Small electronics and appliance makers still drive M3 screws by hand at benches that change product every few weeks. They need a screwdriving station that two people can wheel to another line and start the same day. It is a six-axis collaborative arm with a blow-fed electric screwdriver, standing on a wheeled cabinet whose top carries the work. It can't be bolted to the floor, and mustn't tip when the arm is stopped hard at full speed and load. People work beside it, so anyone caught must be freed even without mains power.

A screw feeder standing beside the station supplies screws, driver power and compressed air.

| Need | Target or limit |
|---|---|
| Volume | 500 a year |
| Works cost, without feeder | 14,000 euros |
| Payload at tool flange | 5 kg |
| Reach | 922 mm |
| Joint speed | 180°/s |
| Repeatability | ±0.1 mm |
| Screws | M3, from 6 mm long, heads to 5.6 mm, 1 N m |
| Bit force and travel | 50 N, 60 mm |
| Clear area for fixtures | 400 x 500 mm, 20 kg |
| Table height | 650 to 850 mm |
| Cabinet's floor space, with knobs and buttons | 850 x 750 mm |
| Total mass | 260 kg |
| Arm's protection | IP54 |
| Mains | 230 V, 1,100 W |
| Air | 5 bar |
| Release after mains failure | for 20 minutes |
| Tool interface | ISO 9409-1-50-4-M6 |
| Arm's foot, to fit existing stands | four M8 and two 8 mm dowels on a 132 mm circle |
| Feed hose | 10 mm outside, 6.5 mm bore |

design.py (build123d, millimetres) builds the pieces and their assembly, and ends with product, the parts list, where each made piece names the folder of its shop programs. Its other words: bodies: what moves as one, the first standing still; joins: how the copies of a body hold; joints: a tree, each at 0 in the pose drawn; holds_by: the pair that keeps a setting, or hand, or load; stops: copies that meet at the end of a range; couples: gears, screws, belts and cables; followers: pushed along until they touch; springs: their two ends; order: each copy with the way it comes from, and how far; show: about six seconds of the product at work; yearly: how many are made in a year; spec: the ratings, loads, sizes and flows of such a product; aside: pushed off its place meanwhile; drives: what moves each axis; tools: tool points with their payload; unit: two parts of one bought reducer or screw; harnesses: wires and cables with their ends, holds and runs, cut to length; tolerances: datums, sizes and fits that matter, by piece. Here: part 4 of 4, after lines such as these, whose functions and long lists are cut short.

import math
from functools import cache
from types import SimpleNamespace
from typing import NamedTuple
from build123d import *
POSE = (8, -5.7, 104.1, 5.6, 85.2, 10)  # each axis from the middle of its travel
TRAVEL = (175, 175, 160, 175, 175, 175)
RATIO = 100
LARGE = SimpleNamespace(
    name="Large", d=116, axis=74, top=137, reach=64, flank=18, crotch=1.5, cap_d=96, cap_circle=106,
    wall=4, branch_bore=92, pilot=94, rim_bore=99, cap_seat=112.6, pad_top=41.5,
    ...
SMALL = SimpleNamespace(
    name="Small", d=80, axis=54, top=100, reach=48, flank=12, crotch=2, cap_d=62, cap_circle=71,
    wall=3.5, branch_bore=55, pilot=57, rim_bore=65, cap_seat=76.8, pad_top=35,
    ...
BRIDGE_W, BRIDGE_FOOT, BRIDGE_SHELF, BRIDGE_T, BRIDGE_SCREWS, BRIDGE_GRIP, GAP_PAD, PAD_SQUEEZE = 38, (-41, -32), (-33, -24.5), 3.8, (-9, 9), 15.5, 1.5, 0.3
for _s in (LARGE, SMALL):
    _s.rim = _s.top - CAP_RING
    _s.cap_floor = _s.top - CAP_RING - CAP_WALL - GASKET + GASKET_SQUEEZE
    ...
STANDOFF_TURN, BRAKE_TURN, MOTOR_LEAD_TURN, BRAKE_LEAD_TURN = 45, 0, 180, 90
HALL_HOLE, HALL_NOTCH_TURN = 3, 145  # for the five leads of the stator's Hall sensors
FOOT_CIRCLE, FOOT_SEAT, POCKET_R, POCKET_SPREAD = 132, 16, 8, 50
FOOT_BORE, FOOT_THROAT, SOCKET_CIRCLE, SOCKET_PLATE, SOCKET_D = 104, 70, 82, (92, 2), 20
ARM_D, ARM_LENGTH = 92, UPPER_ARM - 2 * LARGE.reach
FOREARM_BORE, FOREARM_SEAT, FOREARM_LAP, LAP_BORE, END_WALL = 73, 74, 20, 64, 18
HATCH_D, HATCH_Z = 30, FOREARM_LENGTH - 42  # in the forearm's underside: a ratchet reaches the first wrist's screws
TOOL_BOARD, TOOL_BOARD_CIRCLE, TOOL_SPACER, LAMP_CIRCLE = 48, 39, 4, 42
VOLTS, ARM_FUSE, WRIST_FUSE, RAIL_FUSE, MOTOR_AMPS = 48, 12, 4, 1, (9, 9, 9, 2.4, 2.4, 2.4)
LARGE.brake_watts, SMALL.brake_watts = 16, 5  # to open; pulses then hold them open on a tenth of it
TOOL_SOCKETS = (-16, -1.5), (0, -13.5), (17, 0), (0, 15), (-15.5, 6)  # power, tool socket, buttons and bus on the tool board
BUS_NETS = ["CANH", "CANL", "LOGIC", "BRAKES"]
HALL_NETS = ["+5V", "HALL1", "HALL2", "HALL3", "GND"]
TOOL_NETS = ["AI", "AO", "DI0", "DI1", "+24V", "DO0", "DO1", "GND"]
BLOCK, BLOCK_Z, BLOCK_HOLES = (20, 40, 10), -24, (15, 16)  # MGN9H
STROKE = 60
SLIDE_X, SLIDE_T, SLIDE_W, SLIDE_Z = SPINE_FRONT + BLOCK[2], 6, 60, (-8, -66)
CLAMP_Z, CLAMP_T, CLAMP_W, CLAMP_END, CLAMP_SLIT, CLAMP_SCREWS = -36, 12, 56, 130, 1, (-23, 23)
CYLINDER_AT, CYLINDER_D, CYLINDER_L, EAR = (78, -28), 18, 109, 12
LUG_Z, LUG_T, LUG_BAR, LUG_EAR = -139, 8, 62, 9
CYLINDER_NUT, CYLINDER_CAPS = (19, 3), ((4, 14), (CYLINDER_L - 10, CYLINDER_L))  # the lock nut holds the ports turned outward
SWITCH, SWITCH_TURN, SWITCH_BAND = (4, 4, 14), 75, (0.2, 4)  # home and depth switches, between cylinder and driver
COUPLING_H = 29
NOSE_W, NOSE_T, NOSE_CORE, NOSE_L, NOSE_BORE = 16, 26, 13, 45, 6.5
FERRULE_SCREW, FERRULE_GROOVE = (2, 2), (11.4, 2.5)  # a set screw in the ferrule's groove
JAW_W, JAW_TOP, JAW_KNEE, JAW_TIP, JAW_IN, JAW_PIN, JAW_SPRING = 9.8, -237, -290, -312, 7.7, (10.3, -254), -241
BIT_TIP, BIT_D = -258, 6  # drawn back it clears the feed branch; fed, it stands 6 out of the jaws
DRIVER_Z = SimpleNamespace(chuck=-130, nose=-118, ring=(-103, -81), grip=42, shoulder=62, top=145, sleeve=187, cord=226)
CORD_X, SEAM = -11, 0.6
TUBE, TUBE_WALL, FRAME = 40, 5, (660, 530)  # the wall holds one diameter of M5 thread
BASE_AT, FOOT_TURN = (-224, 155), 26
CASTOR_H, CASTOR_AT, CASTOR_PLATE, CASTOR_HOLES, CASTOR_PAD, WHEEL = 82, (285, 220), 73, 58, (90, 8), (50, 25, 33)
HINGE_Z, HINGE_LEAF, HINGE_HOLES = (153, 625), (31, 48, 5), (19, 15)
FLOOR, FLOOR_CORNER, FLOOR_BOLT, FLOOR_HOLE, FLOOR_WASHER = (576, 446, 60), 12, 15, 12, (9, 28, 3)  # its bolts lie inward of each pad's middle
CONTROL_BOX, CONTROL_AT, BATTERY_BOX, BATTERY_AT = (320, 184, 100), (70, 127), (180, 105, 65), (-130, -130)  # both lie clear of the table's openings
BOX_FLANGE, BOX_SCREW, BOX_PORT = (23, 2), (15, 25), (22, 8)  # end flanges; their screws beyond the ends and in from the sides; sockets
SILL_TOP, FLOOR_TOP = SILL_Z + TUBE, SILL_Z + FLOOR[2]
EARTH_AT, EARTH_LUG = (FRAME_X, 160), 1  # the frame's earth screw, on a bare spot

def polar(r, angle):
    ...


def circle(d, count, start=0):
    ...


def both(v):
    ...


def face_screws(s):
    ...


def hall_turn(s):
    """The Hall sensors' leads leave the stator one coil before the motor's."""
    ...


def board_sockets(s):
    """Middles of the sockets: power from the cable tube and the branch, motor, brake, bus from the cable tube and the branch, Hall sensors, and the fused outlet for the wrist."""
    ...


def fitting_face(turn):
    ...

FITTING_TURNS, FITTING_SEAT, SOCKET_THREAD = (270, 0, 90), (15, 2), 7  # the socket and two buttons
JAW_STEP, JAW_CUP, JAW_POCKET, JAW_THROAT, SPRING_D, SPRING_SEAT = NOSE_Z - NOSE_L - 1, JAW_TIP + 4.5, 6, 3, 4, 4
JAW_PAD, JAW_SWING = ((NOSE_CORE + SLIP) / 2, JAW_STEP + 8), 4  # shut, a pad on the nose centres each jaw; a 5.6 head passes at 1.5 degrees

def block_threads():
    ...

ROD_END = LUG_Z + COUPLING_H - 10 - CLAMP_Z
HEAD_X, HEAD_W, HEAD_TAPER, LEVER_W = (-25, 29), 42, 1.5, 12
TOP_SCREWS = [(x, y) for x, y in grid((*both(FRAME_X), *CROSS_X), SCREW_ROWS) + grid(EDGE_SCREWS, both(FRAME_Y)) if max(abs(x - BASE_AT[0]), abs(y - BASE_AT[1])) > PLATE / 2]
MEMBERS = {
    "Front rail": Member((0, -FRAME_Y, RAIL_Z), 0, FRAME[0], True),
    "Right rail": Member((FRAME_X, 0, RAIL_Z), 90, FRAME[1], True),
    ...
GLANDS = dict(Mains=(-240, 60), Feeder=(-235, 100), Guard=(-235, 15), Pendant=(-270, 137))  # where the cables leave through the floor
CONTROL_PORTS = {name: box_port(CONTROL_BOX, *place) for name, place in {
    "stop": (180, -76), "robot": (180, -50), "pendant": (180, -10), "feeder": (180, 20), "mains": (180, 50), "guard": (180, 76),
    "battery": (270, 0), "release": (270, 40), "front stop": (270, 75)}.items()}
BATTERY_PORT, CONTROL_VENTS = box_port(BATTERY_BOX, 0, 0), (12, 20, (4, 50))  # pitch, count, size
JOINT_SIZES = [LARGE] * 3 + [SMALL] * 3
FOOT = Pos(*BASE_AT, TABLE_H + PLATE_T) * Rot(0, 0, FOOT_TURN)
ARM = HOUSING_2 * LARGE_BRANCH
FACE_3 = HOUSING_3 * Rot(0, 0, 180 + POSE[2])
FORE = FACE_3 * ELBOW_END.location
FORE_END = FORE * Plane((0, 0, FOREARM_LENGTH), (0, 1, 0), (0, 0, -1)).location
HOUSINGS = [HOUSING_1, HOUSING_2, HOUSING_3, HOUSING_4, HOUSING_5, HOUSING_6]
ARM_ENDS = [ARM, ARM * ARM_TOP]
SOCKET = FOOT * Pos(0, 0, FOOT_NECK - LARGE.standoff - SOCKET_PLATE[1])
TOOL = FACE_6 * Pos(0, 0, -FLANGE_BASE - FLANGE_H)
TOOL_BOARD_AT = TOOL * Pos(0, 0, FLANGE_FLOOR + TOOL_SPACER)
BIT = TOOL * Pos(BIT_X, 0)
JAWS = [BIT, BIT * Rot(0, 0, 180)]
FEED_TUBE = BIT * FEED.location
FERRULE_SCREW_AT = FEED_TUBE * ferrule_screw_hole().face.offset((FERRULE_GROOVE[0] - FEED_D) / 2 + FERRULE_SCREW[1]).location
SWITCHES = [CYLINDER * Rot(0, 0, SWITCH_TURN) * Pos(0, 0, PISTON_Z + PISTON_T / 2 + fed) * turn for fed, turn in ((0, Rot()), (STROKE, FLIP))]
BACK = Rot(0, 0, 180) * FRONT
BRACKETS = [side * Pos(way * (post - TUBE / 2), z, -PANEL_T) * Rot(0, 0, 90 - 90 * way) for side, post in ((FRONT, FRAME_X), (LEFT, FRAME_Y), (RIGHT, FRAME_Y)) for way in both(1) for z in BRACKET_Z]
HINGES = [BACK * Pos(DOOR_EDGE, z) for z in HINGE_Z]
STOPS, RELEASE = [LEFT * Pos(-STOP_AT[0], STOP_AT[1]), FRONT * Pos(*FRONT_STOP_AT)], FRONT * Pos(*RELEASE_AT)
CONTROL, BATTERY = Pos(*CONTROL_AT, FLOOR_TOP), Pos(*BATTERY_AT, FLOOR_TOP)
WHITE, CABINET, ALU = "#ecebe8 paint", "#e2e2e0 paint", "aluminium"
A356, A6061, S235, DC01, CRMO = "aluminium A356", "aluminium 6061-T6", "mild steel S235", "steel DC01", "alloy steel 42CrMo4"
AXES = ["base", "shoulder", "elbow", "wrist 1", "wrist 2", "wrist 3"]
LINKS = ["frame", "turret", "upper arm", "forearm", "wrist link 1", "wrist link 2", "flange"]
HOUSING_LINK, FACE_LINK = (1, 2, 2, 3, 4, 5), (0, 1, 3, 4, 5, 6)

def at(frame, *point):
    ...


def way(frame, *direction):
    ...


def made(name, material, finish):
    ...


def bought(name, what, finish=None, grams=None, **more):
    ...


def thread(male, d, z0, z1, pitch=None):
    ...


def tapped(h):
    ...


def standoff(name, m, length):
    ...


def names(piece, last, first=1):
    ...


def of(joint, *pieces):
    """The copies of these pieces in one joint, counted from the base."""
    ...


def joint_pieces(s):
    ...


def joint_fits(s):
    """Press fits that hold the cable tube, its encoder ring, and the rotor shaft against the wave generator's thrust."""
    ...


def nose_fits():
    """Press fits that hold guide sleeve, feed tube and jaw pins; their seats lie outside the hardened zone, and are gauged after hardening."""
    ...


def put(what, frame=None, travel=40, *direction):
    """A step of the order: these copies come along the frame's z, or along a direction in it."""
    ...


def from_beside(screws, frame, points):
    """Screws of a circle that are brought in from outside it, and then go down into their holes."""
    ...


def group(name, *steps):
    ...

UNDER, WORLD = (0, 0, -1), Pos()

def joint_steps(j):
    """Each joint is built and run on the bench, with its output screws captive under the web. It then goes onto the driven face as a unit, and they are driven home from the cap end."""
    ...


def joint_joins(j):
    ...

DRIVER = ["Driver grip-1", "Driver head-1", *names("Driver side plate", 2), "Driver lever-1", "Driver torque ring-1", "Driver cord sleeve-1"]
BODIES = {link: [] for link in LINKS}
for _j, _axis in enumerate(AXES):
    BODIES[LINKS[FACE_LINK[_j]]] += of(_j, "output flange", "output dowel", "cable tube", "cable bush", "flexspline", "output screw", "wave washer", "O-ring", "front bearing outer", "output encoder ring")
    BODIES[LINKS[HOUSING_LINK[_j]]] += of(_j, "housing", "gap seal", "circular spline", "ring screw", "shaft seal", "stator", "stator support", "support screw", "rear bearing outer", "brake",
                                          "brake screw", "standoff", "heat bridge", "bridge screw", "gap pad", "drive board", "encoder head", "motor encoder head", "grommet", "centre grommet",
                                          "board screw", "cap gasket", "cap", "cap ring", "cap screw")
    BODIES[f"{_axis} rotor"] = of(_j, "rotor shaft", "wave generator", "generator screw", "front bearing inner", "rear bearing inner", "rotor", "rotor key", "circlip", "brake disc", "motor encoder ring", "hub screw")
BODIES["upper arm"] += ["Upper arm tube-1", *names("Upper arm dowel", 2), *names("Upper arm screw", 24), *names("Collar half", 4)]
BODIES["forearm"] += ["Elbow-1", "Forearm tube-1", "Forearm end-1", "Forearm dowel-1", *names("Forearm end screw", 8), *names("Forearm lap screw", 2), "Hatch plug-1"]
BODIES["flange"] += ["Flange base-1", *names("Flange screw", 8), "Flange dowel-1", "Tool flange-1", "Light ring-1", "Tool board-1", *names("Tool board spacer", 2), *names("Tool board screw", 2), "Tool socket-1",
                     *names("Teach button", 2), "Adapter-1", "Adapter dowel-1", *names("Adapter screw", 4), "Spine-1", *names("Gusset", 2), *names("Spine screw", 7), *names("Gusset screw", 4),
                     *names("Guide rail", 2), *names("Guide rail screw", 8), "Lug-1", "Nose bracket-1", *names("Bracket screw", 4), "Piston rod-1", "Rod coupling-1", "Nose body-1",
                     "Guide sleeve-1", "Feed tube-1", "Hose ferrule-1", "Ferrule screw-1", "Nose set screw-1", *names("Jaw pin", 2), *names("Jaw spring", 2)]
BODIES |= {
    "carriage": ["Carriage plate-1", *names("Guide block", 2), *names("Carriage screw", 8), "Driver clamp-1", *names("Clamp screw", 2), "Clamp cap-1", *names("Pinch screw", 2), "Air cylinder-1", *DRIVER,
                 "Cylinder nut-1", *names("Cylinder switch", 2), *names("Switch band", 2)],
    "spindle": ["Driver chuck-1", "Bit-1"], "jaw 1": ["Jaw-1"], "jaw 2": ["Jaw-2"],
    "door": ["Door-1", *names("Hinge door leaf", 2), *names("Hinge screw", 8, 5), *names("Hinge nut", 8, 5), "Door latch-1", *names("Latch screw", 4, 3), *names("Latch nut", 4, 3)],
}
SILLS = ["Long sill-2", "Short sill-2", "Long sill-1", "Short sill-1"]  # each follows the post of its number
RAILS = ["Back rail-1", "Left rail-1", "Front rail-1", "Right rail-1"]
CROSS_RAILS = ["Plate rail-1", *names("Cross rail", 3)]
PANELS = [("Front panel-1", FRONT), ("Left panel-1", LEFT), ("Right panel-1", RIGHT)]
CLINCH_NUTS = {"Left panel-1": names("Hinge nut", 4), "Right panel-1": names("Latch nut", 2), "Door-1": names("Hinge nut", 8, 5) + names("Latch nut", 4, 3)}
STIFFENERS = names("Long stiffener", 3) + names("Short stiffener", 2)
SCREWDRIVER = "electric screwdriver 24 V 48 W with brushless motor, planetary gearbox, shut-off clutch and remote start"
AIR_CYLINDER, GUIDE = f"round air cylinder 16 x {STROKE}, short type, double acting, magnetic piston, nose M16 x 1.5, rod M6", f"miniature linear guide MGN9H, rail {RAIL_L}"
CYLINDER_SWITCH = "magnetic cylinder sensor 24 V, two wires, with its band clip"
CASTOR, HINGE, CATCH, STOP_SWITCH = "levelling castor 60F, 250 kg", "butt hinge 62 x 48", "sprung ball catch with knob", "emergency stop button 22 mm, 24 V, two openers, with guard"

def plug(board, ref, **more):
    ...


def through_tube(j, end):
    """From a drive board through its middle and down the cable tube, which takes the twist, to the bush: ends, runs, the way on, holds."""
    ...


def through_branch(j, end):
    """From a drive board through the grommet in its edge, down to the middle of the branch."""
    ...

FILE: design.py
def trunk(k):
    """What reaches the k-th board, counted from the base. It is made and tested with its plugs on; they pass the cable tube, the board's middle and its notch.
    It is laid in its cable tube on the bench, before the bush closes round it. The first is soldered to the base socket and threaded from below, and its loop lets the socket plate hang out of the foot."""
    solder = {"on": "Base socket-1", "by": "solder", "at": at(SOCKET, 0, 0, 9), "out": way(SOCKET), "pins": {str(pin): at(SOCKET, *p, 9) for pin, p in enumerate(circle(9, 6), 1)}}
    base = {"a": solder}, [], ["a", *[at(SOCKET, *polar(20, turn), 21 + turn / 60) for turn in (0, 70, 140, 210)]], {}
    fork = {"at": at(TOOL_BOARD_AT, 0, 8, 20), "along": way(TOOL, 1, 0, 0)}  # a loop lets the flange unit be drawn off and unplugged
    tool = {"b": plug("Tool board-1", "J1"), "b bus": plug("Tool board-1", "J5")}, [["b", TOOL_LEGS[0], "fork"], {"via": ["b bus", TOOL_LEGS[1], "fork"], "cover": "twisted"}], ["fork", at(TOOL_BOARD_AT, 15, 0, 19)], {"fork": fork}
    a, first, out, holds = base if k == 0 else (through_branch if k < 3 else through_tube)(k - 1, "a")
    b, last, back, more = tool if k == 6 else (through_tube if k < 2 else through_branch)(k, "b")
    between = {2: [at(ARM, 0, 0, ARM_LENGTH / 2)], 3: [at(FACE_3, 25, 0, -48), at(FORE, 0, 0, FOREARM_LAP), at(FORE_END, 0, 0, END_WALL)]}.get(k, [])
    span = [out[0], TRUNK_FREE[k], *out[1:], *between, *back[::-1]]
    each, size, amps = (2, 18, ARM_FUSE / 2) if k < 3 else (1, 22, WRIST_FUSE)
    power = [("+48V", "red")] * each + [("GND", "black")] * each
    wires = [[f"WRIST>{net}" if (k, pin) == (3, 1) else net, f"a.{pin if k else (pin + 1) // 2}", f"b.{pin}", f"AWG{size} silicone {colour}", amps] for pin, (net, colour) in enumerate(power, 1)]
    bus = [("white, twisted pair with green", 0.05), ("green, twisted pair with white", 0.05), *[("yellow", RAIL_FUSE), ("orange", RAIL_FUSE)] * (k < 6)]  # a turn in 15, from plug to plug
    wires += [[net, f"a bus.{pin}" if k else f"a.{pin + 2}", f"b bus.{pin}", f"AWG26 silicone {kind}", amps] for pin, (net, (kind, amps)) in enumerate(zip(BUS_NETS, bus), 1)]
    after = of(0, "board screw")[0] if k == 0 else "@outer arm" if k == 2 else of(k - (k > 2), "cable tube")[0]
    return {"name": f"Trunk {k + 1}", "after": after, "ends": a | b, "holds": holds | more, "runs": [*first, {"via": span, "cover": "ties"} if between else span, *last], "wires": wires}


def unit_leads(j, name, unit, ref, start, out, points, wires, pitch):
    """The leads that a stator or a brake comes with; the stator's get their housings once they are through the support."""
    frame = HOUSINGS[j]
    lead = {"on": of(j, unit)[0], "by": "lead", "at": at(frame, *start), "out": way(frame, *out), "row": way(frame, out[1], out[2], 0), "pitch": pitch}
    return {"name": f"{AXES[j].capitalize()} {name} leads", "after": of(j, "board screw")[0], "ends": {"a": lead, "b": plug(*of(j, "drive board"), ref, fitted_in_place=unit == "stator")},
            "runs": [["a", JOINT_SIZES[j].leads[name], *[at(frame, *point) for point in points], "b"]],
            "wires": [[net, f"a.{pin}", f"b.{pin}", wire, amps] for pin, (net, wire, amps) in enumerate(wires, 1)]}


def motor_leads(j):
    s = JOINT_SIZES[j]
    (x, y), (u, v) = polar(s.lead_r, MOTOR_LEAD_TURN), board_sockets(s)["J3"]
    wires = [(phase, f"AWG{18 if s is LARGE else 22} PTFE {colour}", MOTOR_AMPS[j]) for phase, colour in zip("UVW", ("yellow", "green", "blue"))]
    return unit_leads(j, "stator", "stator", "J3", (x, y, s.stack[1] + s.winding), (0, 0, 1), [(x, y, s.back), (x - 1, y, s.board), ((x + u) / 2, (y + v) / 2, s.top - 5)], wires, s.lead_hole * 0.29)


def hall_leads(j):
    s = JOINT_SIZES[j]
    hole, (x, y), (u, v) = polar(s.lead_r, hall_turn(s)), polar(s.lead_r + 6, HALL_NOTCH_TURN), board_sockets(s)["J7"]
    wires = [(net, f"AWG30 PTFE {colour}", 0.02) for net, colour in zip(HALL_NETS, ("red", "yellow", "green", "blue", "black"))]
    return unit_leads(j, "Hall", "stator", "J7", (*hole, s.stack[1] + s.winding), (0, 0, 1), [(*hole, s.back), (x, y, s.board), ((x + u) / 2, (y + v) / 2, s.board + 15)], wires, HALL_HOLE * 0.15)


def brake_leads(j):
    s = JOINT_SIZES[j]
    (x, y), (u, v) = polar(s.lead_r + 5, BRAKE_LEAD_TURN), board_sockets(s)["J4"]
    wires = [(net, f"AWG26 PTFE {colour}", round(s.brake_watts / VOLTS, 2)) for net, colour in (("BRAKES", "orange"), ("COIL", "grey"))]
    return unit_leads(j, "brake", "brake", "J4", (*polar(s.brake_d / 2, BRAKE_LEAD_TURN), s.back + 3), (0, 1, 0), [(x, y, s.board), ((x + u) / 2, (y + v) / 2, s.board + 17)], wires, s.lead_hole * 0.29)


def fitting_leads(name, fitting, k, nets, colours):
    face, socket = TOOL * fitting_face(FITTING_TURNS[k]).location, TOOL_SOCKETS[k + 1]
    lead = {"on": fitting, "by": "lead", "at": at(face, 0, 0, -13), "out": way(face, *UNDER), "row": way(face, 1, 0, 0), "pitch": 1}
    return {"name": name, "after": fitting, "ends": {"a": lead, "b": plug("Tool board-1", f"J{k + 2}") | {"keyed": "each button's leads reach only the socket beside it"}},
            "runs": [["a", FITTING_FREE[k], at(TOOL_BOARD_AT, *(1.2 * v for v in socket), 16), "b"]],
            "wires": [[net, f"a.{pin}", f"b.{pin}", f"AWG26 PTFE {colour}", 1.5 if len(nets) > 2 and net in ("+24V", "GND") else 0.1] for pin, (net, colour) in enumerate(zip(nets, colours), 1)]}


def box_end(box, frame, port, kind):
    return {"on": box, "by": kind, "at": at(frame * port.location, 0, 0, BOX_PORT[1]), "out": way(port.location), "row": way(port.location, 1, 0, 0)}


def control_port(port, kind):
    return box_end("Control box-1", CONTROL, CONTROL_PORTS[port], kind)


def button_end(button, place):
    return {"on": button, "by": "ferrule", "at": at(place, 0, 0, -45), "out": way(place, *UNDER), "row": way(place, 1, 0, 0), "pitch": 4}


def cable(name, after, a, b, run, kind, cores, holds=None, **more):
    cores = [[net, str(pin), str(pin), colour, amps] for pin, (net, colour, amps) in enumerate(cores, 1)]
    return {"name": name, "after": after, "ends": {"a": a, "b": b}, "holds": holds or {}, "runs": [["a", *run, "b"]], "cables": [{"kind": kind, "from": "a", "to": "b", "cores": cores, **more}]}


def floor_cable(what, kind, plug_kind, length, cable_kind, cores):
    """From the control box through a gland in the floor; its plug is wired after threading."""
    place, port = GLANDS[what], control_port(what.lower(), plug_kind) | {"fitted_in_place": True}
    over = [place[0] + 25, (3 * place[1] + port["at"][1]) / 4, FLOOR_TOP + 62]
    outside = {"by": "open", "at": [*place, CASTOR_H], "out": [0, 0, 1]}
    return cable(f"{what} {kind}", "Floor screw-1", port, outside, [length, over, "gland", FLOOR_TOP + 9 - CASTOR_H],
                 cable_kind, cores, {"gland": {"by": f"{what} gland-1", "at": [*place, FLOOR_TOP + 9], "along": [0, 0, 1]}}, d=7.8)


def switch_lead(k, net):
    """From a cylinder switch round the driver's back, and up to its cord."""
    start, y = SWITCHES[k] * Pos((CYLINDER_D + SWITCH[0]) / 2 + SWITCH_BAND[0], 0, SWITCH[2] / 2), 2.5 - 4 * k
    holds = {"tape": {"by": "tape", "on": "Driver head-1", "at": at(BIT, HEAD_X[0] - 0.9, y, 90), "along": way(BIT)}}
    end = {"by": "open", "body": "carriage", "at": at(BIT, HEAD_X[0], y, DRIVER_Z.top), "out": way(BIT, *UNDER)}
    return cable(f"{net.capitalize()} switch lead", "Bit-1", {"on": f"Cylinder switch-{k + 1}", "by": "mould", "at": at(start, 0, 0, 0), "out": way(start)}, end,
                 [SWITCH_FREE[k], at(BIT, -21, -10, 16 + 16 * k), at(BIT, -24, y, 45), "tape", DRIVER_Z.top - 90], "2x0.14 cable", [("IO+24V", "brown", 0.02), (net, "blue", 0.02)], holds, d=2.6)


# free lengths
LARGE.leads, SMALL.leads = dict(J1=50, J2=40, J5=45, J6=45, J8=55, twist=125, stator=110, Hall=70, brake=60), dict(J1=43, J2=32, J5=30, J6=30, twist=90, stator=80, Hall=60, brake=50)
TRUNK_FREE, TOOL_LEGS, FITTING_FREE, SWITCH_FREE = (125, 46, 412, 441, 37, 37, 50), (22, 24), (26, 24, 24), (100, 85)
STOP_CORES = [("STOP1A", "brown", 0.1), ("STOP1B", "white", 0.1), ("STOP2A", "blue", 0.1), ("STOP2B", "black", 0.1)]
HARNESSES = [
    *[trunk(k) for k in range(7)], *[leads(j) for j in range(6) for leads in (motor_leads, hall_leads, brake_leads)],
    fitting_leads("Tool socket leads", "Tool socket-1", 0, TOOL_NETS, ("white", "brown", "green", "yellow", "grey", "pink", "blue", "red")),
    *[fitting_leads(f"Button {k} leads", f"Teach button-{k}", k, (f"KEY{k}", "GND"), ("white", "black")) for k in (1, 2)],
    cable("Robot cable", "Foot bolt-4", control_port("robot", "M17 7"), {"on": "Base socket-1", "by": "M17 7", "at": at(SOCKET, 0, 0, -16), "out": way(SOCKET, *UNDER), "row": [1, 0, 0]},
          [570, [*BASE_AT, 320]], "7x0.5 screened hybrid cable, CAN as a twisted pair",
          [("+48V", "red 2.5 mm2", ARM_FUSE), ("GND", "black 2.5 mm2", ARM_FUSE), ("CANH", "white", 0.05), ("CANL", "green", 0.05), ("LOGIC", "yellow", RAIL_FUSE), ("BRAKES", "orange", RAIL_FUSE),
           ("PE", "green-yellow 2.5 mm2", 0)], d=10.5),
    cable("Stop cable", "Stop switch nut-1", control_port("stop", "M12 4"), button_end("Stop switch-1", STOPS[0]), [370, [-190, 205, 265], [-225, 205, 430]], "4x0.5 cable", STOP_CORES),
    cable("Front stop cable", "Stop switch nut-2", control_port("front stop", "M12 4"), button_end("Stop switch-2", STOPS[1]), [515, [150, -75, 260], [165, -165, 555]], "4x0.5 cable",
          [(f"FRONT{net}", *more) for net, *more in STOP_CORES]),
    cable("Release cable", "Release button nut-1", control_port("release", "M8 4"), button_end("Release button-1", RELEASE), [520, [108, -70, 260], [95, -165, 555]], "4x0.5 cable",
          [("LOGIC", "brown", RAIL_FUSE), ("RELEASE1", "white", RAIL_FUSE), ("RELEASE2", "blue", RAIL_FUSE), ("BRAKES", "black", RAIL_FUSE)]),
    cable("Battery cable", "Floor screw-1", control_port("battery", "M12 power 2"), box_end("Battery-1", BATTERY, BATTERY_PORT, "M12 power 2"), [150, [60, -105, 190]], "2x0.75 cable",
          [("BATTERY+", "red", 3), ("GND", "black", 3)]),
    floor_cable("Mains", "cord", "M12 power 3", 145, "3x1.5 cable", [("L", "brown", 5), ("N", "blue", 5), ("PE", "green-yellow", 0)]),
    floor_cable("Feeder", "cable", "M12 12", 145, "12x0.25 cable",
                [("IO+24V", "white", 0.5), ("IO0V", "brown", 0.5), ("SAFE1", "green", 0.1), ("SAFE2", "yellow", 0.1), ("SLIDE", "grey", 0.1), ("BLOW", "pink", 0.1), ("RUN", "blue", 0.02),
                 ("DONE", "red", 0.02), ("HOME", "black", 0.02), ("DEPTH", "violet", 0.02), ("SCREW", "orange", 0.02), ("AIR", "white", 0.02)]),
    floor_cable("Guard", "cable", "M12 5", 150, "5x0.75 cable", [("IO+24V", "brown", 0.5), ("GUARD1", "white", 0.02), ("IO0V", "blue", 0.5), ("GUARD2", "black", 0.02), ("RESTART", "grey", 0.02)]),
    floor_cable("Pendant", "cable", "M12 17", 180, "16x0.14 screened cable in twisted pairs",
                [("TX+", "white", 0.02), ("TX-", "brown", 0.02), ("RX+", "green", 0.02), ("RX-", "yellow", 0.02), ("GO", "grey", 0.02), ("RESET", "pink", 0.02), ("IO0V", "blue", 0.5), ("IO+24V", "red", 0.5),
                 ("HANDSTOP1A", "black", 0.1), ("HANDSTOP1B", "violet", 0.1), ("HANDSTOP2A", "grey-pink", 0.1), ("HANDSTOP2B", "red-blue", 0.1),
                 ("ENABLE1A", "white-green", 0.1), ("ENABLE1B", "brown-green", 0.1), ("ENABLE2A", "white-yellow", 0.1), ("ENABLE2B", "yellow-brown", 0.1)]),

    {"name": "Earth wire", "after": "Earth washer-1", "runs": [["a", 140, "b"]], "wires": [["PE", "a.1", "b.1", "2.5 mm2 green-yellow"]],
     "ends": {"a": {"on": "Control box-1", "by": "ferrule", "at": at(CONTROL, CONTROL_BOX[0] / 2, -50, 30), "out": [1, 0, 0]},
              "b": {"on": "Earth washer-1", "by": "ring M5", "at": [*EARTH_AT, SILL_TOP + 1], "out": [0, -1, 0], "row": [0, 0, 1]}}},
    cable("Driver cord", "Bit-1", {"on": "Driver cord sleeve-1", "by": "mould", "at": at(BIT, CORD_X, 0, DRIVER_Z.sleeve), "out": way(BIT)},
          {"by": "open", "body": "carriage", "at": at(BIT, CORD_X, 0, DRIVER_Z.cord), "out": way(BIT, *UNDER)}, [DRIVER_Z.cord - DRIVER_Z.sleeve], "4x0.5 cable",
          [("DRIVER+24V", "brown", 2), ("DRIVER0V", "blue", 2), ("START", "black", 0.02), ("TORQUE", "white", 0.02)]),
    switch_lead(0, "HOME"), switch_lead(1, "DEPTH"),
]

SHOW = []
for _over, _down in (((21.4, 0, 12.5, 15.3, 4.8, 50), (21.4, 1.4, 15, 19.2, 4.8, 50)), ((-6.8, -19.5, 26.2, 9.4, 4.8, -40), (-6.8, -18.3, 29.1, 13.7, 4.8, -40))):
    SHOW += [{"move": dict(zip(AXES, (_over[0] / 3, -12, -8, -30, _over[0] * 1.5, 0))), "seconds": 0.7}, {"move": dict(zip(AXES, _over)), "seconds": 0.8},
             {"move": dict(zip(AXES, _down)), "seconds": 0.3}, {"move": {"feed": STROKE, "bit": 1440 * (1 + bool(SHOW))}, "seconds": 0.9}, {"move": dict(zip(AXES, _over), feed=0), "seconds": 0.4}]
SHOW += [{"move": dict.fromkeys(AXES, 0), "seconds": 0.7}]

product = {
    "name": "Screwdriving station with a six-axis collaborative arm",
    "yearly": 500,
    "pieces": {
        **{k: v for name in (*MEMBERS, "Post", "Backing plate", "Castor pad", "Floor") for k, v in made(name, S235, CABINET).items()},
        **{k: v for name in ("Front panel", "Left panel", "Right panel", "Door", "Panel bracket") for k, v in made(name, DC01, CABINET).items()},
        **made("Table top", DC01, "#a9a9a9 paint"), **made("Long stiffener", S235, "#a9a9a9 paint"), **made("Short stiffener", S235, "#a9a9a9 paint"),
        **made("Base plate", S235, "#232323 paint"), **made("Foot", A356, WHITE), **made("Socket plate", "aluminium 5052-H32", ALU),
        **joint_pieces(LARGE), **joint_pieces(SMALL),
        **made("Large heat bridge", "aluminium 6063-T6", ALU), **bought("Large bridge screw", "ISO4762 M3x20"),
        **bought("Large gap pad", f"thermal gap pad {GAP_PAD} thick, 3 W/mK, insulating, self-adhesive", "grey rubber", material="silicone"),
        **bought("Elbow cable bush", f"split cable bush {LARGE.tube[0]} x {SMALL.bundle}", "black rubber", material="rubber NBR"),
        **bought("Elbow centre grommet", f"split cable grommet {LARGE.tube[0]} x {SMALL.bundle}", "black rubber", material="rubber NBR"),
        **bought("Hatch plug", f"blanking plug {HATCH_D}", "white rubber", material="silicone"),
        **made("Upper arm tube", A6061, WHITE), **made("Collar half", "ABS", "#3c3c3e plastic"), **made("Elbow", A356, WHITE), **made("Forearm tube", A6061, WHITE),
        **made("Light ring", "acrylic", "clear"), **made("Tool board", "FR4", "green plastic"),
        **{k: v for name in ("Forearm end", "Flange base", "Tool flange", "Adapter", "Spine", "Gusset", "Carriage plate", "Driver clamp", "Clamp cap", "Lug", "Nose bracket") for k, v in made(name, A6061, ALU).items()},
        **{k: v for name in ("Nose body", "Guide sleeve", "Feed tube", "Jaw") for k, v in made(name, CRMO, "nickel").items()},
        **made("Jaw spring", "stainless steel 304", "stainless steel"), **made("Hose ferrule", "stainless steel 303", "stainless steel"),
        **bought("Castor", CASTOR, "#d8d6b0 paint", 560), **bought("Castor wheel", CASTOR, "black plastic", 60),
        **bought("Hinge frame leaf", HINGE, "black paint", 40), **bought("Hinge door leaf", HINGE, "black paint", 40),
        **bought("Latch keeper", CATCH, "#7d828c paint", 45), **bought("Door latch", CATCH, "#4a4d55 paint", 60),
        **bought("Stop switch", STOP_SWITCH, "#d6cf1c plastic", 90, threads=[thread(True, 22, 0, -14, 1.5)]), **bought("Stop button", STOP_SWITCH, "red plastic", 15),
        **bought("Release button", "push button 22 mm, spring return, two closers 60 V 2 A, with guard ring", "black plastic", 45, threads=[thread(True, 22, 0, -14, 1.5)]),
        **{k: v for name in ("Stop switch nut", "Release button nut") for k, v in bought(name, "lock nut M22 x 1.5", "black plastic", 4, threads=[thread(False, 22, 0, 6, 1.5)]).items()},
        **bought("Control box", "robot control box 230 V with 48 V 1000 W supply, mains fuse, main switch, electronic 48 V fuses, brake chopper, battery charger, "
                                "and two-channel safety relay with stop and enabling inputs and contacts delayed 1.2 s; closed lid, vents in one side", "dark grey paint", 4200),
        **bought("Battery", "back-up battery module 48 V 1.2 Ah, sealed lead-acid, with its 3 A fuse", "dark grey paint", 2700),
        **bought("Floor washer", "washer DIN 440, {} x {} x {}".format(*FLOOR_WASHER), "zinc steel", material=S235),
        **bought("Earth washer", "serrated contact washer M5", "zinc steel", material="spring steel"),
        **{f"{name} gland": {"bought": "GLAND M16"} for name in GLANDS},
        **bought("Base socket", "panel socket M17, 6 pins and earth on its shell, 14 A", "nickel", 35, threads=[thread(True, SOCKET_D, 0, 9, 1.5)]),
        **bought("Base socket nut", "lock nut M20 x 1.5", "nickel", 6, threads=[thread(False, SOCKET_D, 0, 4, 1.5)]), **standoff("Socket standoff", 3, LARGE.standoff),
        **bought("Tool socket", "panel socket M8, 8 pins, sunk in an M12 x 1 body, with leads", "blackened steel", 9, threads=[thread(True, 12, -2, -13), thread(False, 8, 0, -SOCKET_THREAD, 1)]),
        **bought("Teach button", "flat push button M12, 24 V, with leads", "blackened steel", 7, threads=[thread(True, 12, -2, -13)]),
        **bought("Tool board spacer", f"spacer 2.7 x 5 x {TOOL_SPACER}", "white plastic", material="PA6"),
        **bought("Guide rail", GUIDE, "steel", 51), **bought("Guide block", GUIDE, "steel", 26, threads=tapped(block_threads())),
        **bought("Air cylinder", AIR_CYLINDER, "stainless steel", 70, threads=[thread(True, 16, CYLINDER_CAPS[0][0], -CLAMP_T)]),
        **bought("Cylinder nut", "thin lock nut M16 x 1.5, {} across flats, {} high".format(*CYLINDER_NUT), "stainless steel", 3, threads=[thread(False, 16, 0, CYLINDER_NUT[1])]),
        **bought("Cylinder switch", CYLINDER_SWITCH, "black plastic", 2), **bought("Switch band", CYLINDER_SWITCH, "stainless steel", flexible=True),
        **bought("Piston rod", AIR_CYLINDER, "chrome", 30, threads=[thread(True, 6, ROD_END + 12, ROD_END)]),
        **bought("Rod coupling", "floating rod coupling M6", "zinc steel", 25, threads=[thread(True, 6, 0, -LUG_T), thread(False, 6, COUPLING_H, COUPLING_H - 12)]),
        **bought("Driver grip", SCREWDRIVER, "black plastic", 400), **bought("Driver head", SCREWDRIVER, "#5585d6 plastic", 160), **bought("Driver side plate", SCREWDRIVER, "black plastic", 3),
        **bought("Driver lever", SCREWDRIVER, "black plastic", 10), **bought("Driver torque ring", SCREWDRIVER, ALU, 30), **bought("Driver cord sleeve", SCREWDRIVER, "black plastic", 10),
        **bought("Driver chuck", SCREWDRIVER, "blackened steel", 30), **bought("Bit", "screwdriver bit PH1 x 150, 1/4 inch hexagon, hardened", "blackened steel", 28),
        **{k: v for name, what in {
            "Castor screw": "ISO4762 M6x12", "Floor screw": "ISO4762 M8x70", "Control box screw": "ISO7380 M5x8", "Battery screw": "ISO7380 M5x8", "Top screw": "ISO7380 M5x10", "Panel screw": "ISO7380 M5x10",
            "Hinge screw": "ISO10642 M5x10", "Latch screw": "ISO4762 M5x14", "Base plate screw": "ISO4762 M5x16", "Spine screw": "ISO4762 M3x10", "Gusset screw": "ISO4762 M3x10",
            "Guide rail screw": "ISO4762 M3x10", "Carriage screw": "ISO4762 M3x6", "Nose set screw": "ISO4026 M4x5",
            "Ferrule screw": "ISO4026 M{}x{}".format(*FERRULE_SCREW)}.items() for k, v in bought(name, what, "blackened steel").items()},
        **{name: {"bought": what} for name, what in {
            "Earth screw": "ISO4762 M5x10", "Hinge nut": "CLINCH M5", "Latch nut": "CLINCH M5", "Foot dowel": "ISO2338 8x16", "Foot bolt": "ISO4762 M8x25", "Socket plate screw": "ISO4762 M3x8",
            "Upper arm dowel": "ISO2338 3x8", "Upper arm screw": "ISO4762 M4x14", "Forearm dowel": "ISO2338 3x8", "Forearm end screw": "ISO4762 M3x25", "Forearm lap screw": "ISO10642 M3x8",
            "Flange screw": "ISO4762 M3x30", "Flange dowel": "ISO2338 3x8", "Tool board screw": "ISO4762 M2.5x10", "Adapter dowel": "ISO2338 6x12", "Adapter screw": "ISO4762 M6x10", "Clamp screw": "ISO10642 M4x12",
            "Pinch screw": "ISO4762 M4x30", "Bracket screw": "ISO4762 M4x12", "Jaw pin": "ISO2338 2.5x16"}.items()},
    },
    "tolerances": joint_fits(LARGE) | joint_fits(SMALL) | nose_fits(),
    "bodies": BODIES,
    "joins": [
        # the frame is MAG welded; stiffeners and brackets are spot welded
        *[[ring[k], ring[k - 1], "weld"] for ring in (SILLS, RAILS) for k in range(4)],
        *[[f"Post-{k + 1}", ring[k - turn], "weld"] for ring in (SILLS, RAILS) for k in range(4) for turn in (0, 1)],
        *[[rail, end, "weld"] for rail in CROSS_RAILS for end in RAILS[::2]],
        *[["Backing plate-1", rail, "weld"] for rail in ("Left rail-1", "Back rail-1", "Plate rail-1")],
        *[[f"Castor pad-{k + 1}", sill, "weld"] for k in range(4) for sill in (f"Long sill-{k % 2 + 1}", f"Short sill-{2 - k // 2}")],
        *[[bar, "Table top-1", "weld"] for bar in STIFFENERS],
        *[[f"Panel bracket-{k + 1}", PANELS[k // 4][0], "weld"] for k in range(12)],
        *[[nut, panel, "press"] for panel, nuts in CLINCH_NUTS.items() for nut in nuts],
        *[join for j in range(6) for join in joint_joins(j)],
        *[[dowel, "Base plate-1", "press"] for dowel in names("Foot dowel", 2)],
        *[[dowel, "Upper arm tube-1", "press"] for dowel in names("Upper arm dowel", 2)],
        *[[half, "Upper arm tube-1", "snap"] for half in names("Collar half", 4)], *[[*names("Collar half", k + 1, k), "glue"] for k in (1, 3)],
        ["Forearm dowel-1", "Forearm end-1", "press"], ["Forearm end-1", "Forearm tube-1", "glue"], ["Elbow-1", "Forearm tube-1", "glue"], ["Hatch plug-1", "Forearm tube-1", "press"],
        ["Flange dowel-1", "Tool flange-1", "press"], ["Light ring-1", "Tool flange-1", "glue"],  # bedded in clear silicone, which seals the seam
        ["Adapter dowel-1", "Adapter-1", "press"], ["Driver grip-1", "Clamp cap-1", "clamp"], ["Bit-1", "Driver chuck-1", "snap"],
        *[[band, "Air cylinder-1", "clamp"] for band in names("Switch band", 2)],
        *[[piece, "Nose body-1", "press"] for piece in ("Guide sleeve-1", "Feed tube-1", *names("Jaw pin", 2))],
    ],
    "joints": [
        # the arm's own travel; the controller keeps it off the cabinet, and with this tool holds wrist 3 within 130 degrees each way of where it stands
        *[{"name": name, "type": "hinge", "on": LINKS[j], "moves": LINKS[j + 1], "at": at(HOUSINGS[j], 0, 0, JOINT_SIZES[j].gear_top / 2), "axis": way(HOUSINGS[j]),
           "range": [round(end - POSE[j], 1) for end in both(TRAVEL[j])]} for j, name in enumerate(AXES)],
        *[{"name": f"{name} rotor", "type": "hinge", "on": LINKS[HOUSING_LINK[j]], "moves": f"{name} rotor", "at": at(HOUSINGS[j], 0, 0, JOINT_SIZES[j].rear), "axis": way(HOUSINGS[j])}
          for j, name in enumerate(AXES)],
        {"name": "feed", "type": "slide", "on": "flange", "moves": "carriage", "at": at(TOOL, SLIDE_X, 0, BLOCK_Z), "axis": way(TOOL, *UNDER), "range": [0, STROKE]},
        {"name": "bit", "type": "hinge", "on": "carriage", "moves": "spindle", "at": at(BIT, 0, 0, DRIVER_Z.nose), "axis": way(BIT, *UNDER)},
        *[{"name": f"jaw {k}", "type": "hinge", "on": "flange", "moves": f"jaw {k}", "at": at(place, 0, *JAW_PIN), "axis": way(place, 1, 0, 0), "range": [0, JAW_SWING]} for k, place in enumerate(JAWS, 1)],
        {"name": "door", "type": "hinge", "on": "frame", "moves": "door", "at": at(HINGES[0], 0, 0, HINGE_LEAF[2]), "axis": [0, 0, 1], "range": [0, 180], "holds_by": ["Latch keeper-1", "Door latch-1"]},
    ],
    "stops": [
        *[{"joint": "feed", "at": end, "between": ["Piston rod-1", "Air cylinder-1"]} for end in (0, STROKE)],
        *[{"joint": f"jaw {k}", "at": end, "between": [f"Jaw-{k}", "Nose body-1"]} for k in (1, 2) for end in (0, JAW_SWING)],
        {"joint": "door", "at": 0, "between": ["Door-1", "Back rail-1"]}, {"joint": "door", "at": 180, "between": ["Hinge door leaf-1", "Hinge frame leaf-1"]},
    ],
    "couples": [{"follows": f"{name} rotor", "drive": name, "ratio": RATIO if j < 2 else -RATIO, "between": of(j, "wave generator", "circular spline" if j < 2 else "flexspline"), "unit": True}
                for j, name in enumerate(AXES)],
    "followers": [{"joint": f"jaw {k}", "between": [f"Jaw-{k}", "Bit-1"], "toward": -1} for k in (1, 2)],
    "springs": [{"copy": f"Jaw spring-{k}", "from": ["flange", at(place, 0, NOSE_CORE / 2, JAW_SPRING)], "to": [f"jaw {k}", at(place, 0, JAW_IN + SPRING_SEAT, JAW_SPRING)]} for k, place in enumerate(JAWS, 1)],
    "drives": [
        # rated: the large motor's 1.5 N m x 100 x 80%, and the small gear's limit for average torque; peak: the drives' current limit, within the gears' 204 and 36 N m
        # the brakes alone hold 200 and 30 N m at the joints; stretched out with the tool and 5 kg the shoulder needs 118
        # the controller ramps the shoulder at 8 rad/s2 at most; stretched out under the tool and 5 kg, its peak torque stops it from top speed in 1 s
        *[{"joint": name, "by": of(j, "stator", "rotor"), "rated": 120 if j < 3 else 14, "peak": 157 if j < 3 else 36, "speed": 180, "brake": True} for j, name in enumerate(AXES)],
        {"joint": "feed", "by": ["Piston rod-1", "Air cylinder-1"], "rated": 86, "peak": 100, "speed": 200},  # at 5 bar; the regulator is set to 3 bar, 52 N, which wrist 1 bears without end
        {"joint": "bit", "by": ["Driver grip-1", "Driver chuck-1"], "rated": 0.35, "peak": 2, "speed": 6000},
    ],
    "tools": [{"on": "Tool flange-1", "at": at(TOOL, 0, 0, 0), "payload_kg": 5}],
    "harnesses": HARNESSES,
    "order": [
        # frame
        put(SILLS[0]), *[put(sill, WORLD, 60) for sill in SILLS[1:]], put(names("Castor pad", 4), WORLD, 30, *UNDER), put(names("Post", 4), WORLD),
        group("top frame", put(RAILS[0]), *[put(rail, WORLD, 60) for rail in RAILS[1:]], put(CROSS_RAILS, WORLD, 60), put("Backing plate-1", WORLD)), put("@top frame", WORLD),
        *[put([f"Castor-{k}", f"Castor wheel-{k}"], WORLD, 30, *UNDER) for k in range(1, 5)], put(names("Castor screw", 16), WORLD, 90, *UNDER),
        # floor, control box, top and panels
        group("floor", put("Floor-1"), put([f"{name} gland-1" for name in GLANDS], WORLD), put(["Control box-1", "Battery-1"], WORLD),
              put(names("Control box screw", 4) + names("Battery screw", 4), WORLD, 120)),
        {"put": ["@floor"], "path": [[0, 0, TUBE + 10], [0, 600, 0]]},  # on a stacker's forks
        put(names("Floor washer", 4), WORLD), put(names("Floor screw", 4), WORLD, 100), put("Earth washer-1", WORLD), put("Earth screw-1", WORLD),
        group("table", put("Table top-1"), put(STIFFENERS, WORLD, 30, *UNDER)), put("@table", WORLD), put(names("Top screw", len(TOP_SCREWS)), WORLD),
        *[step for k, (panel, side) in enumerate(PANELS) for step in (
            group(f"panel {k + 1}", put(panel), *([{"put": CLINCH_NUTS[panel], "path": [[0, -30, 0], way(side, 0, 0, -60)]}] if k else []), put(names("Panel bracket", 4 * k + 4, 4 * k + 1), side, 80, *UNDER)),
            put(f"@panel {k + 1}", side, 90),
            *[{"put": names("Panel screw", n + 2, n + 1), "path": [way(BRACKETS[n], -30, 0, 0), way(side, 0, 0, -60), [0, 600, 0]]} for n in (4 * k, 4 * k + 2)])],
        *[step for k, place in enumerate(STOPS, 1) for step in (put([f"Stop switch-{k}", f"Stop button-{k}"], place, 60), put(f"Stop switch nut-{k}", place, 60, *UNDER))],
        put("Release button-1", RELEASE, 60), put("Release button nut-1", RELEASE, 60, *UNDER),
        put("Base plate-1", WORLD), put(names("Base plate screw", 8), WORLD), put(names("Foot dowel", 2), WORLD),
        # the arm's outer half grows from the flange base
        group("outer arm",
              put("Flange base-1"), *joint_steps(5),
              group("flange unit", put("Tool flange-1"), put("Flange dowel-1", TOOL), put(names("Tool board spacer", 2), TOOL), put("Tool board-1", TOOL), put(names("Tool board screw", 2), TOOL),
                    *[put(fitting, TOOL * fitting_face(turn).location) for fitting, turn in zip(["Tool socket-1", *names("Teach button", 2)], FITTING_TURNS)], put("Light ring-1", TOOL)),
              put("@flange unit", TOOL, 45, *UNDER), put(names("Flange screw", 8), TOOL, 45, *UNDER), *joint_steps(4), *joint_steps(3),
              group("forearm end", put("Forearm end-1"), put("Forearm dowel-1", FORE_END, 20, *UNDER)), put("@forearm end", FORE_END), put(names("Forearm end screw", 8), FORE_END),
              put("Forearm tube-1", FORE_END), put("Elbow-1", FORE_END), put(names("Forearm lap screw", 2), FORE, 20, 0, 1, 0), put("Hatch plug-1", FORE, 20, 0, 1, 0), *joint_steps(2)),
        # its inner half grows from the foot, and the upper arm tube joins the two
        group("arm",
              put("Foot-1"), put(names("Socket standoff", 3), FOOT, 80, *UNDER), *joint_steps(0), put(of(0, "cable bush"), FOOT, 90, *UNDER),
              group("socket", put("Socket plate-1"), put("Base socket-1", FOOT, 30, *UNDER), put("Base socket nut-1", FOOT)), put("@socket", FOOT, 60, *UNDER),
              put(names("Socket plate screw", 3), FOOT, 60, *UNDER), *joint_steps(1),
              group("upper arm tube", put("Upper arm tube-1"), *[put(f"Upper arm dowel-{k}", end, 20, *UNDER) for k, end in enumerate(ARM_ENDS, 1)]),
              put("@upper arm tube", ARM), *from_beside(names("Upper arm screw", 12), ARM, face_screws(LARGE)),
              put("@outer arm", ARM), *from_beside(names("Upper arm screw", 24, 13), ARM_ENDS[1], face_screws(LARGE)),
              *[put(of(j, "grommet", "centre grommet"), HOUSINGS[j], 30) for j in range(6)],
              *[put(of(j, piece), HOUSINGS[j], 20) for j in range(6) for piece in ("cap gasket", "cap", "cap ring", "cap screw")]),
        put("@arm", WORLD), *from_beside(names("Foot bolt", 4), FOOT, circle(FOOT_CIRCLE, 4)),
        *[{"put": [f"Collar half-{2 * k + n}"], "path": [way(end, 0, 0, 40), way(end * Rot(0, 0, turn), 0, 70, 0)]} for k, end in enumerate(ARM_ENDS) for n, turn in ((1, 35), (2, 215))],
        # tool
        group("tool",
              put("Adapter-1"), put("Adapter dowel-1", TOOL), put("Spine-1", TOOL, 30, 1, 0, 0), put(names("Gusset", 2), TOOL, 90, -1, 0, 0),
              put(names("Spine screw", 7), TOOL, 30, 1, 0, 0), put(names("Gusset screw", 4), TOOL),
              *[put([f"Guide rail-{k}", f"Guide block-{k}"], TOOL, 30, 1, 0, 0) for k in (1, 2)],
              {**put(names("Guide rail screw", 8), TOOL, 30, 1, 0, 0), "aside": {runner: way(TOOL, 0, 0, -15) for runner in names("Guide block", 2)}},
              put(["Lug-1", "Nose bracket-1"], TOOL, 30, 1, 0, 0), put(names("Bracket screw", 4), TOOL, 30, -1, 0, 0), put("Rod coupling-1", TOOL),
              group("carriage", put("Carriage plate-1"), put("Driver clamp-1", TOOL, 30, 1, 0, 0), put(names("Clamp screw", 2), TOOL, 30, -1, 0, 0)),
              put("@carriage", TOOL, 60, 1, 0, 0), put(names("Carriage screw", 8), TOOL, 60, 1, 0, 0),
              group("cylinder", put(["Air cylinder-1", "Piston rod-1"]), put("Cylinder nut-1", TOOL, 100, *UNDER),
                    *[put([f"Cylinder switch-{k}", f"Switch band-{k}"], place, 30, 1, 0, 0) for k, place in enumerate(SWITCHES, 1)]), put("@cylinder", TOOL, 100),
              put([*DRIVER, "Driver chuck-1"], TOOL, 60, 1, 0, 0), put("Clamp cap-1", TOOL, 40, 1, 0, 0), put(names("Pinch screw", 2), TOOL, 40, 1, 0, 0), put("Bit-1", TOOL, 140, *UNDER),
              group("nose", put("Nose body-1"), put("Guide sleeve-1", BIT), put("Feed tube-1", FEED_TUBE), put("Hose ferrule-1", FEED_TUBE), put("Ferrule screw-1", FERRULE_SCREW_AT, 10),
                    *[put(f"{piece}-{k}", place, 20, 0, 1, 0) for k, place in enumerate(JAWS, 1) for piece in ("Jaw spring", "Jaw")], put(names("Jaw pin", 2), BIT, 30, -1, 0, 0)),
              put("@nose", TOOL, 60, *UNDER), put("Nose set screw-1", TOOL, 20, 0, 1, 0)),
        put("@tool", TOOL, 30, *UNDER), put(names("Adapter screw", 4), TOOL, 30, *UNDER),
        # door
        group("door", put("Door-1"), put(CLINCH_NUTS["Door-1"], BACK, 30, *UNDER)), put("@door", BACK),
        *[put([f"Hinge frame leaf-{k}", f"Hinge door leaf-{k}"], BACK) for k in (1, 2)], put(["Latch keeper-1", "Door latch-1"], BACK),
        put(names("Hinge screw", 8) + names("Latch screw", 4), BACK),
    ],
    "show": SHOW,
    "spec": {
        "grams": 234500,  # the arm weighs about 22 kg; tool 1.5, plate 4, cabinet with control box and battery 87 and its sole plate 120 are estimates
        "ip": 54,  # of the arm only
        "volts": 230, "watts": 1100, "mates": [["Tool flange-1", "PCD 50"], ["Foot-1", "PCD 132"]],
        "work": [{"drive": "feed", "by": "fluid", "out": "feed", "travel": STROKE, "newtons": 50, "rated": 86}],
        "loads": [{"on": "Tool flange-1", "newtons": 49, "way": [0, 0, -1], "at": at(TOOL, 0, 0, 0)}, {"on": "Bit-1", "newtons": 95, "way": way(BIT), "at": at(BIT, 0, 0, BIT_TIP)}],
    },
}
